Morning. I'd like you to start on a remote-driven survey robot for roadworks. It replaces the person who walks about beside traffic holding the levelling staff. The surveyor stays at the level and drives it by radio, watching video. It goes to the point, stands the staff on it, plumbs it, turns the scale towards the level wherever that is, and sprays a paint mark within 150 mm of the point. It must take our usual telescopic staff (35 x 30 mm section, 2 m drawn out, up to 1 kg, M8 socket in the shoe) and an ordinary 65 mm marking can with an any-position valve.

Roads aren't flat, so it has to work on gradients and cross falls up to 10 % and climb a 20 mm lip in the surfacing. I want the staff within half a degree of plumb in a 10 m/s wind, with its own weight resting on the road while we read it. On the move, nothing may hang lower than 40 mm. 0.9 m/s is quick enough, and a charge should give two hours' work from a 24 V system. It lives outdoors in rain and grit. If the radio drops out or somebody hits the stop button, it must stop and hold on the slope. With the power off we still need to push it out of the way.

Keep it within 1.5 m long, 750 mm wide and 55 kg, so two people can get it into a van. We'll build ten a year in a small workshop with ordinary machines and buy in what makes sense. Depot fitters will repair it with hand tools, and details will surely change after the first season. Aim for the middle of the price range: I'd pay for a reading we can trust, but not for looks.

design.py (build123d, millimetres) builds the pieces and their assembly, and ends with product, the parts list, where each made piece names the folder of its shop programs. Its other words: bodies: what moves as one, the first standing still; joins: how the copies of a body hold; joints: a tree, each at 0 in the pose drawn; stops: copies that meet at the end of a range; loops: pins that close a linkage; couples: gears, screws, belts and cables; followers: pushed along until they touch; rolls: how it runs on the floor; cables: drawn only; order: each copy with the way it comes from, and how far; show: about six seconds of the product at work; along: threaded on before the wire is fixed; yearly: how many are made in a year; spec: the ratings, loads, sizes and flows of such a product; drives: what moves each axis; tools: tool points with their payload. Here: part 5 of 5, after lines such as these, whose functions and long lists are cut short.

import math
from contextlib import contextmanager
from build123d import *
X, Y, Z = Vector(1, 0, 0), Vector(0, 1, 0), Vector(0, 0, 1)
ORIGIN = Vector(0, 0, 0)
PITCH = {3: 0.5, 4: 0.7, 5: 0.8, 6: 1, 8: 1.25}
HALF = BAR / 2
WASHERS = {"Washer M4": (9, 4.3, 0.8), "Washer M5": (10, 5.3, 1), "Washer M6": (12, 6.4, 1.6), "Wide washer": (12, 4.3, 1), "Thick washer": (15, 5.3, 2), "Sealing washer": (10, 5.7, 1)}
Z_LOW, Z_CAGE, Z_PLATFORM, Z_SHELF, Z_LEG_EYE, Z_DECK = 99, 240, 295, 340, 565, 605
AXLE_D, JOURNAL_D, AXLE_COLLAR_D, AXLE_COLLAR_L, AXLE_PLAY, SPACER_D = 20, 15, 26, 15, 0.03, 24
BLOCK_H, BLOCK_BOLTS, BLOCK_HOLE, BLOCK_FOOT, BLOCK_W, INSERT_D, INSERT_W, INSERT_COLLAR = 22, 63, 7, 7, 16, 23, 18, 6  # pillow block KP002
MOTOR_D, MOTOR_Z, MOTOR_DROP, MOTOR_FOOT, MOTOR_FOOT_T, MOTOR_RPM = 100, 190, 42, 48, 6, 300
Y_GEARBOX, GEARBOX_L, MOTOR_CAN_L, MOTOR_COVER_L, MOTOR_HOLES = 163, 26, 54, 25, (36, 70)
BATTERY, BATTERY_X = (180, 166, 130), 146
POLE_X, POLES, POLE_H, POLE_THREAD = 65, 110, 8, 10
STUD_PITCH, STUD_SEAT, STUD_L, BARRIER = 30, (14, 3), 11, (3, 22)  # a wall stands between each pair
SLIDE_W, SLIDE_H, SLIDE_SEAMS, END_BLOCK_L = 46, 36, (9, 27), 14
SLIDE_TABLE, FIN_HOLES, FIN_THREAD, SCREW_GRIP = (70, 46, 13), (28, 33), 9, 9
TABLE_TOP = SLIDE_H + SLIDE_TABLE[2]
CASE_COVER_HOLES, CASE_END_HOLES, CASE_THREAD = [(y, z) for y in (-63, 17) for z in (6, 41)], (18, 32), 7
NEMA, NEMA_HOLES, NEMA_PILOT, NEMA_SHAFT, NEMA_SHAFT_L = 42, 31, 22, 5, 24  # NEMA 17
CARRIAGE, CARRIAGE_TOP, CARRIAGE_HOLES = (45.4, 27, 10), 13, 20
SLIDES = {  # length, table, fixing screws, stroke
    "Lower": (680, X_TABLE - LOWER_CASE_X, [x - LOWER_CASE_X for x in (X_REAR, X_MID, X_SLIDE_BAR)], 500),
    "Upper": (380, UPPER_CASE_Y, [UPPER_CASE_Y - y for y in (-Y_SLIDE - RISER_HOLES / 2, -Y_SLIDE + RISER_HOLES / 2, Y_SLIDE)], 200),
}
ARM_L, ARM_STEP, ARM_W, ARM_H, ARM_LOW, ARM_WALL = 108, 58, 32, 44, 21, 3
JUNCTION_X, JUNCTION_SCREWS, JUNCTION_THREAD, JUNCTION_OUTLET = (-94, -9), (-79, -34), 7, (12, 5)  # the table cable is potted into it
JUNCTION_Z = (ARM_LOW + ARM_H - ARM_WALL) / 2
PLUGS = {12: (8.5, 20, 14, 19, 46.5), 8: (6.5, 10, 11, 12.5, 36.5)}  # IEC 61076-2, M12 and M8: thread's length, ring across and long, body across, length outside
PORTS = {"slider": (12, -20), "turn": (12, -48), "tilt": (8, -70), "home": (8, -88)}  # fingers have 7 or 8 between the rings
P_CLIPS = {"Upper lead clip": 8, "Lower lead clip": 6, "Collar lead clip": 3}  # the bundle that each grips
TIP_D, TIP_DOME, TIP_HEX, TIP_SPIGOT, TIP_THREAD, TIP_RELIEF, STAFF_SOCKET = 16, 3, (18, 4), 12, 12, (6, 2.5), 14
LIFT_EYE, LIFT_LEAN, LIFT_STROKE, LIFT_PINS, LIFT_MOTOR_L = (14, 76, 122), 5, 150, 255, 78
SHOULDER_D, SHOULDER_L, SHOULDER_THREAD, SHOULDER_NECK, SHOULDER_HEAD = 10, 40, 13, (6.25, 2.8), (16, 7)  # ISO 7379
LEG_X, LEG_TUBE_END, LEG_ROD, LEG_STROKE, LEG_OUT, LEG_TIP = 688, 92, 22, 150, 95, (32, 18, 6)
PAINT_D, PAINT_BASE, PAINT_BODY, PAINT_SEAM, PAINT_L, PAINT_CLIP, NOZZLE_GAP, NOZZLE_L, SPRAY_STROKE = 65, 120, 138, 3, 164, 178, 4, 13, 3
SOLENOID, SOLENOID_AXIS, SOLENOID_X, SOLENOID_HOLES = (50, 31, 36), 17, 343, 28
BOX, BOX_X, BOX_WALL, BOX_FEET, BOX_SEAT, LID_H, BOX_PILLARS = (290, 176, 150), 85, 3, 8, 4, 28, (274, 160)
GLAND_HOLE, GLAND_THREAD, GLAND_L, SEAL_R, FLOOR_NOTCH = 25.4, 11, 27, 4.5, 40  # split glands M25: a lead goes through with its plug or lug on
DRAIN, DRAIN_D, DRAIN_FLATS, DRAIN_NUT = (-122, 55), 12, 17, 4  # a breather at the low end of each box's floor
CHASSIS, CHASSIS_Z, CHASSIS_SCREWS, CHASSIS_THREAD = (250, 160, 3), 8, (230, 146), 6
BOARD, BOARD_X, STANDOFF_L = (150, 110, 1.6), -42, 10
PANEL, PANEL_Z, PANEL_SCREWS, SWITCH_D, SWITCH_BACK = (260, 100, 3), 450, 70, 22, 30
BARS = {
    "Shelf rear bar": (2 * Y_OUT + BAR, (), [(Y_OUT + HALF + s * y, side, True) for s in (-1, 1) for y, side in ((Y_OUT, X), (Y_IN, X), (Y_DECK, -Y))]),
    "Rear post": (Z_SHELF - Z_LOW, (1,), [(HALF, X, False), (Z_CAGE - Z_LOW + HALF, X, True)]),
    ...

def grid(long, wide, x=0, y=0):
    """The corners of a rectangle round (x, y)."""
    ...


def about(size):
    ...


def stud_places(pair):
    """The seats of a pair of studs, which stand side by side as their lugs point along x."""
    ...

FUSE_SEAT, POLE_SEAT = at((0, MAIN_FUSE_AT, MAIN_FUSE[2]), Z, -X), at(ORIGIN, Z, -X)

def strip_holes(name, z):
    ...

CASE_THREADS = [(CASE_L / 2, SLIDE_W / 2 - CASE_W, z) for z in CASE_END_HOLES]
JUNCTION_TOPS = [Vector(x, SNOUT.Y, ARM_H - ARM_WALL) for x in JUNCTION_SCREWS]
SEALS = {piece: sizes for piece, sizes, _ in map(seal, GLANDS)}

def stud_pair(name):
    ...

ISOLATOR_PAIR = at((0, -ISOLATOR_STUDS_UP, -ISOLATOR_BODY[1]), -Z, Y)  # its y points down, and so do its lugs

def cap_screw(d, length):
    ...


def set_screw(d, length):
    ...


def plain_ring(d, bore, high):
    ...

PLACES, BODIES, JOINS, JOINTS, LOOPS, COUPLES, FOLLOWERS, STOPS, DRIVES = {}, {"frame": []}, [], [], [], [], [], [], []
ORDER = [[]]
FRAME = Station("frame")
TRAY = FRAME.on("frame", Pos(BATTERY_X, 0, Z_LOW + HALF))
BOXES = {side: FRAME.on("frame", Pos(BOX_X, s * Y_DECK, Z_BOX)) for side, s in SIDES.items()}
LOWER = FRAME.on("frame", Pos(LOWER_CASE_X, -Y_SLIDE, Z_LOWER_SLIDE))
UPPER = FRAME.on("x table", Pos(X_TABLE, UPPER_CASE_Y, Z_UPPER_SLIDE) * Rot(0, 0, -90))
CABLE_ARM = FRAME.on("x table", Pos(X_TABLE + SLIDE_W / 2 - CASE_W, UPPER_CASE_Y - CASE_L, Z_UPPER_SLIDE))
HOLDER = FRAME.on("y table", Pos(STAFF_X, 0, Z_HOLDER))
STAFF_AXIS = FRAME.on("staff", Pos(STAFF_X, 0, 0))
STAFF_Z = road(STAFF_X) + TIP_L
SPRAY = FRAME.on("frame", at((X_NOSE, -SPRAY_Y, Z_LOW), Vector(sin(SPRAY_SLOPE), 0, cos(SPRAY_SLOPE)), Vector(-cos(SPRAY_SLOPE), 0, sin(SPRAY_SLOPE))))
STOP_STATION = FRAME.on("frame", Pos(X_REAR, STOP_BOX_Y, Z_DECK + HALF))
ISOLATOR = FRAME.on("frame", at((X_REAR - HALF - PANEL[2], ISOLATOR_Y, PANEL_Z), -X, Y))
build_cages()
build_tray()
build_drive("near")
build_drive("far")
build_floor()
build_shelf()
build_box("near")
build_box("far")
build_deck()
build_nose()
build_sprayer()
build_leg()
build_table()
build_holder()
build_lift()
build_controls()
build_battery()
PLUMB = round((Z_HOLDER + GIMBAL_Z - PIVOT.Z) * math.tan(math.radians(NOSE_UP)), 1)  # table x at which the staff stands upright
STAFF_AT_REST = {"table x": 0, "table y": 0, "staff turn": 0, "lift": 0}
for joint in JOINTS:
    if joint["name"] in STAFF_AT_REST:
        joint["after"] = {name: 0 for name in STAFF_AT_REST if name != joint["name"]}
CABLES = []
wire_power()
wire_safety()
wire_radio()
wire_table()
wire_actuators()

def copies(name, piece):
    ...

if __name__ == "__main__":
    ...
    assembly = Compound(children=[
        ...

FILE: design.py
        *copies("Screw M6x45", cap_screw(6, 45)),  # Screw M6x45
        *copies("Set screw M3x12", set_screw(3, 12)),  # Set screw M3x12
        *copies("Set screw M3x5", set_screw(3, 5)),  # Set screw M3x5
        *copies("Set screw M4x4", set_screw(4, 4)),  # Set screw M4x4
        *copies("Washer M4", plain_ring(*WASHERS["Washer M4"])),  # Washer M4
        *copies("Washer M5", plain_ring(*WASHERS["Washer M5"])),  # Washer M5
        *copies("Washer M6", plain_ring(*WASHERS["Washer M6"])),  # Washer M6
    ])


def made(material, finish, *names):
    return {name: {"folder": name.lower().replace(" ", "_"), "material": material, "finish": finish} for name in names}


def bought(what, material, finish, grams, **more):
    return {"bought": what, "material": material, "finish": finish, "grams": grams, **more}


def threads(d, points, way, depth, pitch=None, male=False):
    return [{"male": male, "d": d, "pitch": pitch or PITCH[d], "from": list(Vector(p)), "to": list(Vector(p) + way * depth)} for p in points]


def stud_threads(seats):
    return [thread for seat in seats for thread in threads(6, [seat.position], Plane(seat).z_dir, STUD_L, male=True)]


GEAR_MOTOR = "DC gear motor 24 V 200 W, 300 rpm, with Hall encoder and spring brake with hand release"
DRIVE_WHEEL = "pneumatic wheel 260 x 85, block tread, aluminium rim, bore 20 with keyway 6"
PILLOW_BLOCK = "pillow block bearing KP002, zinc, sealed, shaft 15, 22 high, bolts 63 apart"
CASTOR = "swivel castor with pneumatic wheel 3.00-4, 260 x 85, 150 kg"
PROFILE_RAIL = "profile rail and carriage miniature 12, long, stainless, with end seals, 250 long, 3.72 kN"
SLIDER_UNIT = "electric slider 46 wide, stroke {}, 100 N, with folded closed-loop stepper 24 V 2 A, brake, absolute encoder and RS-485 driver for up to 50 V".format
TURN_MOTOR = "hybrid stepper motor, 1.8 degrees, 1.5 A, 0.42 N m, flange 42, 40 long, with multi-turn absolute encoder 5 V, RS-485"
THIN_BEARING = "thin section bearing 80 x 100 x 10, radial, sealed, 15 kN"
LIFT_ACTUATOR = "electric linear actuator 24 V 1.5 A, 300 N, 20 mm/s, stroke 150, with end switches and potentiometer"
LEG_ACTUATOR = "electric linear actuator 24 V 2.5 A, 750 N, 15 mm/s, stroke 150, long tube, with end switches, potentiometer and plugged socket for a hand crank"
LEVELLING_STAFF = "telescopic levelling staff 2 m, aluminium, with M8 socket in its shoe"
PAINT = "marking paint aerosol 300 ml with sprung any-position valve"
PUSH_SOLENOID = "push solenoid 24 V 20 W, frame 50 x 36 x 31, with captive plunger"
STOP_UNIT = "emergency stop station, IP66, latching mushroom button, two opening contacts 24 V 3 A"
NEMA_THREADS = threads(3, grid(NEMA_HOLES, NEMA_HOLES), -Z, 4.5)
BOX_THREADS = threads(4, [(x, y, BOX[2]) for x, y in grid(*BOX_PILLARS)], -Z, 14) + threads(4, [(x, y, CHASSIS_Z) for x, y in grid(*CHASSIS_SCREWS)], -Z, CHASSIS_THREAD)


def slider(name, grams):
    length, _, _, stroke = SLIDES[name]
    unit = SLIDER_UNIT(stroke)
    return {
        f"{name} slide body": bought(unit, "aluminium and steel", "aluminium", grams, threads=threads(3, strip_holes(name, SLIDE_H), -Z, CASE_THREAD)),
        f"{name} slide motor": bought(unit, "aluminium and steel", "#39465e paint", 680, threads=threads(3, CASE_THREADS, Y, CASE_THREAD)),
        f"{name} slide motor driver": bought(unit, "aluminium", "#9c9fa0 paint", 190),
        f"{name} belt cover": bought(unit, "aluminium", "aluminium", 22),
        f"{name} slide table": bought(unit, "aluminium", "aluminium", 160, threads=threads(3, [(x, y, TABLE_TOP) for x, y in grid(*FIN_HOLES)], -Z, FIN_THREAD)),
        f"{name} cover strip": bought(f"stainless sealing band of the slider, 38 wide, {length + END_BLOCK_L} long", "stainless steel", "stainless steel", round(0.09 * length), flexible=True),
    }


product = {
    "name": "Staff-carrying survey and marking robot",
    "yearly": 10,
    "pieces": {
        **made("aluminium 6063-T6", "aluminium", *BARS, "Brace", "Lift post"),
        **made("aluminium 6061-T6", "aluminium", "Wheel spacer", "Sprocket spacer", "Holder post", "Leg clevis", "Spray spacer", "Table riser", "Far riser", "Stop block", "Holder plate", "Rotor", "Rotor spacer", "Gimbal ring", "Lift plate", "Lift yoke"),
        **made("aluminium 5052-H32", "aluminium", "Mudguard", "Battery tray", "Battery strap", "Top plate", "Control chassis", "Power chassis", "Switch panel"),
        **made("steel C45", "blackened steel", "Axle"),
        **made("steel DC01", "#8a7d5c paint", "Spray frame"),
        **made("steel DC01", "#858580 paint", "Leg plate"),
        **made("stainless steel 303", "stainless steel", "Staff tip"),
        **made("brass C360", "brass", "Turn pinion"),
        **made("acetal (POM)", "#4aa3c4 plastic", "Turn gear"),
        **made("acetal (POM)", "white plastic", "Staff guide", "Gimbal bush"),
        **made("acetal (POM)", "#9aa3a8 plastic", "Sleeve bush"),
        **made("acrylic", "clear", "Sleeve"),
        **made("acrylic", "#dfe6ec plastic", "Sign"),
        **made("PA12", "#a5a8a8 plastic", "Cable arm", "Lift clevis", "Lift arm", "Leg saddle", "Gear band"),
        **made("PA12", "black plastic", "Near chain hood", "Far chain hood", "Near chain pan", "Far chain pan"),
        **made("PA12", "#1769d6 plastic", "Collar", "Collar strap"),
        **made("PA12", "#c9a227 plastic", "Staff foot"),
        **made("FR4", "green plastic", "Controller board"),
        **{name: {"bought": "ISO4762 " + name.split()[-1]} for name in PLACES if name.startswith("Screw M")},
        **{name: {"bought": "ISO4026 " + name.split()[-1]} for name in PLACES if name.startswith("Set screw")},
        **{name: {"bought": "ISO10642 " + name.split()[-1]} for name in PLACES if name.startswith("Countersunk")},
        **{f"Hammer nut M{d}": bought(f"spring-loaded hammer nut for profile 20, slot 6, M{d}, steel", "mild steel", "zinc steel", 1, threads=threads(d, [(0, 0, 1.3)], -Z, 4.4)) for d in (3, 4, 5)},
        **{f"Lock nut M{d}": {"bought": f"ISO7040 M{d}"} for d in (5, 6, 8)},
        **{f"Washer M{d}": {"bought": f"ISO7089 M{d}"} for d in (4, 5, 6)},
        "Wide washer": bought("wide washer 4.3 x 12 x 1, DIN 9021", "mild steel", "zinc steel", 0.8),
        "Thick washer": bought("heavy washer 5.3 x 15 x 2, DIN 7349", "mild steel", "zinc steel", 2.4),
        "Sealing washer": bought("steel washer with bonded nitrile lip, 5.7 x 10 x 1", "mild steel", "zinc steel", 0.3),
        "Gimbal pin": {"bought": "ISO2338 4x12", "material": "stainless steel", "finish": "stainless steel"},
        "Stop pin": {"bought": "ISO2338 4x14", "material": "stainless steel", "finish": "stainless steel"},
        "Insert M3": {"bought": "INSERT M3x6"},
        "Insert M4": {"bought": "INSERT M4x8"},
        "Insert M5": {"bought": "INSERT M5x8"},
        "Clinch nut": {"bought": "CLINCH M5"},
        "Buffer": {"bought": "FOOT 10x3"},
        "Corner bracket": bought("corner bracket 30 x 30 for profile 20, die-cast, with locating tabs", "aluminium", "aluminium", 13),
        "Small bracket": bought("corner bracket 20 x 20 for profile 20, die-cast", "aluminium", "aluminium", 8),
        "Motor gearbox": bought(GEAR_MOTOR, "aluminium", "aluminium", 750),
        "Motor can": bought(GEAR_MOTOR, "steel", "black paint", 1500, threads=threads(5, [(Z_CAGE + HALF - MOTOR_Z, y, -z) for y in (-MOTOR_FOOT, MOTOR_FOOT) for z in MOTOR_HOLES], -X, MOTOR_FOOT_T)),
        "Motor end cover": bought(GEAR_MOTOR, "aluminium", "aluminium", 450),
        "Motor shaft": bought(GEAR_MOTOR, "steel", "steel", 40, threads=threads(8, [(0, 0, 14.5)], Z, 12, male=True)),
        "Motor sprocket": bought("sprocket 06B-1, 10 teeth, bore 11 with flats", "steel", "blackened steel", 35),
        "Wheel sprocket": bought("sprocket 06B-1, 38 teeth, bore 20, keyway 6", "steel", "blackened steel", 590),
        "Chain": bought("roller chain 06B-1, simplex, 84 pitches", "steel", "grey steel", 330),
        "Wheel key": bought("parallel key 6 x 6 x 40, DIN 6885 A", "steel", "steel", 11),
        "Sprocket key": bought("parallel key 6 x 6 x 20, DIN 6885 A", "steel", "steel", 5),
        "Drive hub": bought(DRIVE_WHEEL, "aluminium", "black paint", 480),
        "Drive rim": bought(DRIVE_WHEEL, "aluminium", "aluminium", 520),
        "Drive tyre": bought(DRIVE_WHEEL, "rubber", "black rubber", 1100),
        "Pillow block": bought(PILLOW_BLOCK, "zinc", "aluminium", 90),

        "Pillow block insert": bought(PILLOW_BLOCK, "bearing steel", "steel", 35, threads=threads(4, [(JOURNAL_D / 2, 0, (INSERT_W + INSERT_COLLAR) / 2 - 0.5)], X, 4)),
        "Castor plate": bought(CASTOR, "mild steel", "zinc steel", 480),
        "Castor fork": bought(CASTOR, "mild steel", "zinc steel", 1000),
        "Castor rim": bought(CASTOR, "mild steel", "chrome", 900),
        "Castor tyre": bought(CASTOR, "rubber", "black rubber", 1080),
        "Battery": bought("lithium iron phosphate battery 25.6 V 20 Ah, 60 A, with protection board, thermistor and fused charge port", "ABS", "black plastic", 4800, threads=threads(6, [(POLE_X, y, BATTERY[2] + POLE_H) for y in about(POLES)], -Z, POLE_THREAD)),
        "Battery pad": bought("self-adhesive EPDM foam pad 20 x 20 x 5", "foam", "black rubber", 0.3),
        "Main fuse": bought("battery terminal fuse 58 V 75 A on its holder, with stud M6", "PA6", "red plastic", 35, threads=stud_threads([FUSE_SEAT])),
        "Fuse boot": bought("insulating boot for a battery terminal fuse and its lug, EPDM", "rubber", "red rubber", 22),
        "Pole boot": bought("insulating boot for a battery pole of 16 and its lug, EPDM", "rubber", "black rubber", 8),
        "Isolator boot": bought("insulating boot for the isolator's studs and lugs, EPDM", "rubber", "black rubber", 25),
        "Lug": bought("tube cable lug 10 mm2, M6", "copper, tinned", "tin", 3.6),
        "Small lug": bought("tube cable lug 6 mm2, M6", "copper, tinned", "tin", 2.3),
        "Flange nut": bought("flange nut M6, zinc plated, DIN 6923", "steel", "zinc steel", 3.8, threads=threads(6, [ORIGIN], Z, 6)),
        "Brake resistor": bought("braking resistor 2.2 ohm, in a ribbed aluminium case, IP65, with potted lead", "aluminium", "aluminium", 260),
        "Control box": bought("enclosure base ABS 290 x 176 x 150, with brass inserts, drilled for glands, drain and aerials", "ABS", "white plastic", 620, threads=BOX_THREADS),
        "Power box": bought("enclosure base ABS 290 x 176 x 150, with brass inserts, drilled for glands and drain", "ABS", "white plastic", 620, threads=BOX_THREADS),
        "Box lid": bought("enclosure lid ABS 290 x 176 with moulded-in seal", "ABS", "white plastic", 250),
        "Radio unit": bought("radio receiver and two-camera video link 12 V 6 W", "aluminium", "black paint", 110),
        "Converter": bought("DC-DC converter 24 V to 12 V 3 A, wide input to 60 V", "aluminium", "aluminium", 80),
        "Wheel driver": bought("two-channel DC motor driver 24 V, 2 x 25 A, for up to 60 V, with brake chopper, supply studs M6, encoder inputs, RS-485, enable input and brake outputs on a supply of their own", "aluminium", "black paint", 280,
                               threads=stud_threads(stud_places(stud_pair("Wheel driver")))),
        "Contactor": bought("DC contactor 100 A, coil 24 V 3 W, with two studs M6 and a barrier", "PA6", "black plastic", 210, threads=stud_threads(stud_places(stud_pair("Contactor")))),
        "Fuse block": bought("fuse block with screw clamps for 6 mm2, blade fuses 3 A and 3 A on one bar, a separately fed one of 10 A, and a return bar", "PA6", "black plastic", 70),
        "Safety relay": bought("safety relay 24 V 2 W, two channels, monitored manual reset, three safety contacts 6 A and a signal contact", "PA6", "yellow plastic", 120),
        "Standoff": bought("hexagon standoff M3 x 10, male and female, brass", "brass", "brass", 2, threads=threads(3, [ORIGIN], -Z, 4, male=True) + threads(3, [(0, 0, STANDOFF_L)], -Z, 6)),
        "Aerial": bought("whip aerial 2.4 GHz with bulkhead stud M8 and O-ring", "PA6", "black plastic", 22, threads=threads(8, [ORIGIN], -Z, 9, 0.75, True)),
        "Aerial nut": bought("panel nut M8 x 0.75", "brass", "brass", 1, threads=threads(8, [ORIGIN], Z, 3, 0.75)),
        **{name: bought(f"split cable gland M25 x 1.5, nylon, with slit seal for leads of {', '.join(map(str, sizes))}", "PA6", "black plastic", 20, threads=threads(25, [ORIGIN], -Z, GLAND_THREAD, 1.5, True)) for name, sizes in SEALS.items()},
        "Drain plug": bought("breather and drain plug M12 x 1.5, nylon, IP66", "PA6", "grey plastic", 3, threads=threads(DRAIN_D, [ORIGIN], -Z, BOX_WALL + DRAIN_NUT, 1.5, True)),
        "Drain nut": bought("castellated lock nut M12 x 1.5, nylon", "PA6", "grey plastic", 1, threads=threads(DRAIN_D, [ORIGIN], Z, DRAIN_NUT, 1.5)),
        "Gland nut": bought("lock nut M25 x 1.5, nylon", "PA6", "black plastic", 3, threads=threads(25, [ORIGIN], Z, 6, 1.5)),
        "Stop box": bought(STOP_UNIT, "polycarbonate", "yellow plastic", 110),
        "Stop button": bought(STOP_UNIT, "PA6", "red plastic", 35),
        "Reset button": bought("push button 22 mm, IP67, 24 V 1 A, with potted lead", "PA6", "blue plastic", 25, threads=threads(SWITCH_D, [ORIGIN], -Z, 14, 1, True)),
        "Charge socket": bought("keyed charging socket 22 mm, IP67, 15 A, with sealing cap and potted lead", "PA6", "black plastic", 30, threads=threads(SWITCH_D, [ORIGIN], -Z, 14, 1, True)),
        "Isolator": bought("battery isolator switch 48 V 100 A, flange 68, panel hole 57, with two studs M6 and a barrier", "PA6", "black plastic", 150, threads=stud_threads(stud_places(ISOLATOR_PAIR))),
        "Switch nut": bought("panel nut M22 x 1", "PA6", "black plastic", 2, threads=threads(SWITCH_D, [ORIGIN], Z, 5, 1)),
        "Junction block": bought("distribution block, IP67, 4 A, with keyed sockets M12 of 4 and 8 poles and M8 of 3 and 4, and a potted cable of 12 cores", "PA6", "grey plastic", 75,
                                 threads=threads(3, JUNCTION_TOPS, -Z, JUNCTION_THREAD) + [thread for d, x in PORTS.values() for thread in threads(d, [(x, ARM_W, JUNCTION_Z)], -Y, PLUGS[d][0] + 1, 1)]),
        **{f"Plug M{d}": bought(f"keyed cable plug M{d}, straight, IP67, moulded onto its lead", "PA6", "black plastic", grams, threads=threads(d, [ORIGIN], -Z, PLUGS[d][0], 1, True)) for d, grams in ((12, 23), (8, 6))},
        "Camera": bought("wide-angle video camera 12 V 1 W on a foot, IP67", "aluminium", "black paint", 60),
        "Spray grommet": bought("cable grommet, EPDM, for hole 7 in a wall of 2", "rubber", "black rubber", 0.3),
        **{name: bought("nylon cable tie, 3.6 wide, 140 long", "PA6", "black plastic", 0.7, flexible=True) for name in ("Cable tie", "Low cable tie", "Snout tie")},
        **{name: bought(f"P-clip for a bundle of {d}, nylon, hole 4.4", "PA6", "black plastic", 0.7, flexible=True) for name, d in P_CLIPS.items()},
        "Leg actuator": bought(LEG_ACTUATOR, "aluminium and steel", "aluminium", 1080),
        "Leg rod": bought(LEG_ACTUATOR, "stainless steel", "stainless steel", 330),
        "Leg tip": bought("rubber ferrule for tube 22", "rubber", "black rubber", 12),
        "Leg clip": bought("worm-drive hose clip 40 to 60, 9 wide", "stainless steel", "grey steel", 18, flexible=True),
        "Sleeve clip": bought("worm-drive hose clip 70 to 90, 9 wide, stainless", "stainless steel", "stainless steel", 22, flexible=True),
        "Can clip": bought("worm-drive hose clip 70 to 90, 9 wide", "stainless steel", "stainless steel", 22, flexible=True),
        "Rail": bought(PROFILE_RAIL, "stainless steel", "ground steel", 162),
        "Carriage": bought(PROFILE_RAIL, "stainless steel", "ground steel", 54, threads=threads(3, [(x, y, CARRIAGE_TOP) for x, y in grid(CARRIAGE_HOLES, CARRIAGE_HOLES)], -Z, 3.5)),
        "Proximity switch": bought("inductive proximity switch 4 mm, 24 V, NPN, range 2.5", "stainless steel", "stainless steel", 2),
        **slider("Lower", 1500),
        **slider("Upper", 850),
        "Bend relief": bought(SLIDER_UNIT(SLIDES["Lower"][3]), "rubber", "black rubber", 2),
        "Rotor bearing outer ring": bought(THIN_BEARING, "bearing steel", "ground steel", 89),
        "Rotor bearing inner ring": bought(THIN_BEARING, "bearing steel", "ground steel", 63),
        "Circlip": bought("external circlip 80, DIN 471", "spring steel", "blackened steel", 26, flexible=True),
        "Turn motor": bought(TURN_MOTOR, "laminated steel", "aluminium", 310, threads=NEMA_THREADS),
        "Turn motor shaft": bought(TURN_MOTOR, "stainless steel", "ground steel", 7),
        "Inclinometer": bought("two-axis inclinometer 5 V, 0.05 degrees, RS-485, with spiral cord", "aluminium", "aluminium", 10),
        "Shoulder screw": bought("shoulder screw 10 x 40, M8, to ISO 7379, stainless A2", "stainless steel", "stainless steel", 39, threads=threads(8, [Z * -SHOULDER_NECK[1]], -Z, SHOULDER_THREAD - SHOULDER_NECK[1], male=True)),
        "Hinge bush": bought("flanged plain bush 10 x 12 x 10, flange 18, plastic", "filled pa6 with solid lubricant", "dark grey plastic", 0.71),
        "Lift actuator": bought(LIFT_ACTUATOR, "aluminium and steel", "aluminium", 720),
        "Lift rod": bought(LIFT_ACTUATOR, "aluminium", "aluminium", 130),
        "Staff lower tube": bought(LEVELLING_STAFF, "aluminium", "#e4e8ea paint", 430, threads=threads(8, [ORIGIN], Z, STAFF_SOCKET)),
        "Staff upper tube": bought(LEVELLING_STAFF, "aluminium", "#e4e8ea paint", 360),
        "Staff band": bought(LEVELLING_STAFF, "ABS", "black plastic", 6),
        "Wing screw": bought("wing screw M5 x 16, DIN 316, zinc steel", "mild steel", "zinc steel", 6, threads=threads(5, [ORIGIN], -Z, 16, male=True)),
        "Solenoid": bought(PUSH_SOLENOID, "zinc steel", "zinc steel", 210, threads=threads(4, [(x, SOLENOID_AXIS, 0) for x in about(SOLENOID_HOLES)], -Y, 4)),
        "Solenoid plunger": bought(PUSH_SOLENOID, "steel", "steel", 42),
        "Paint can": bought(PAINT, "tinplate", "white paint", 340),
        "Nozzle": bought(PAINT, "PP", "red plastic", 2),
    },
    "bodies": BODIES,
    "joins": JOINS,
    "joints": JOINTS,
    "stops": STOPS,
    "couples": COUPLES,
    "loops": LOOPS,
    "followers": FOLLOWERS,
    "drives": DRIVES,
    "tools": [{"on": "Staff lower tube-1", "at": STAFF_AXIS.point(0, 0, STAFF_Z), "payload_kg": 1}],
    "rolls": {"along": [0, -1, 0], "wheels": [["near wheel", "Drive tyre-1"], ["far wheel", "Drive tyre-2"]]},
    "cables": CABLES,
    "order": ORDER[0],
    "show": [
        {"move": STAFF_AT_REST | {"table x": 45, "table y": -35}, "seconds": 1},
        {"move": STAFF_AT_REST | {"table x": PLUMB}, "seconds": 1},
        {"move": STAFF_AT_REST | {"table x": PLUMB, "staff turn": 120}, "seconds": 1},
        {"move": STAFF_AT_REST | {"table x": PLUMB, "staff turn": 120, "lift": LIFT_STROKE}, "seconds": 1},
        {"move": {"spray": SPRAY_STROKE}, "seconds": 0.3},
        {"move": {"spray": 0, "leg": LEG_OUT}, "seconds": 1},
        {"move": {"roll": -400, "castor wheel": -176}, "seconds": 1.5},
    ],
    "spec": {"grams": 45000, "volts": 24, "run_hours": 2},
}
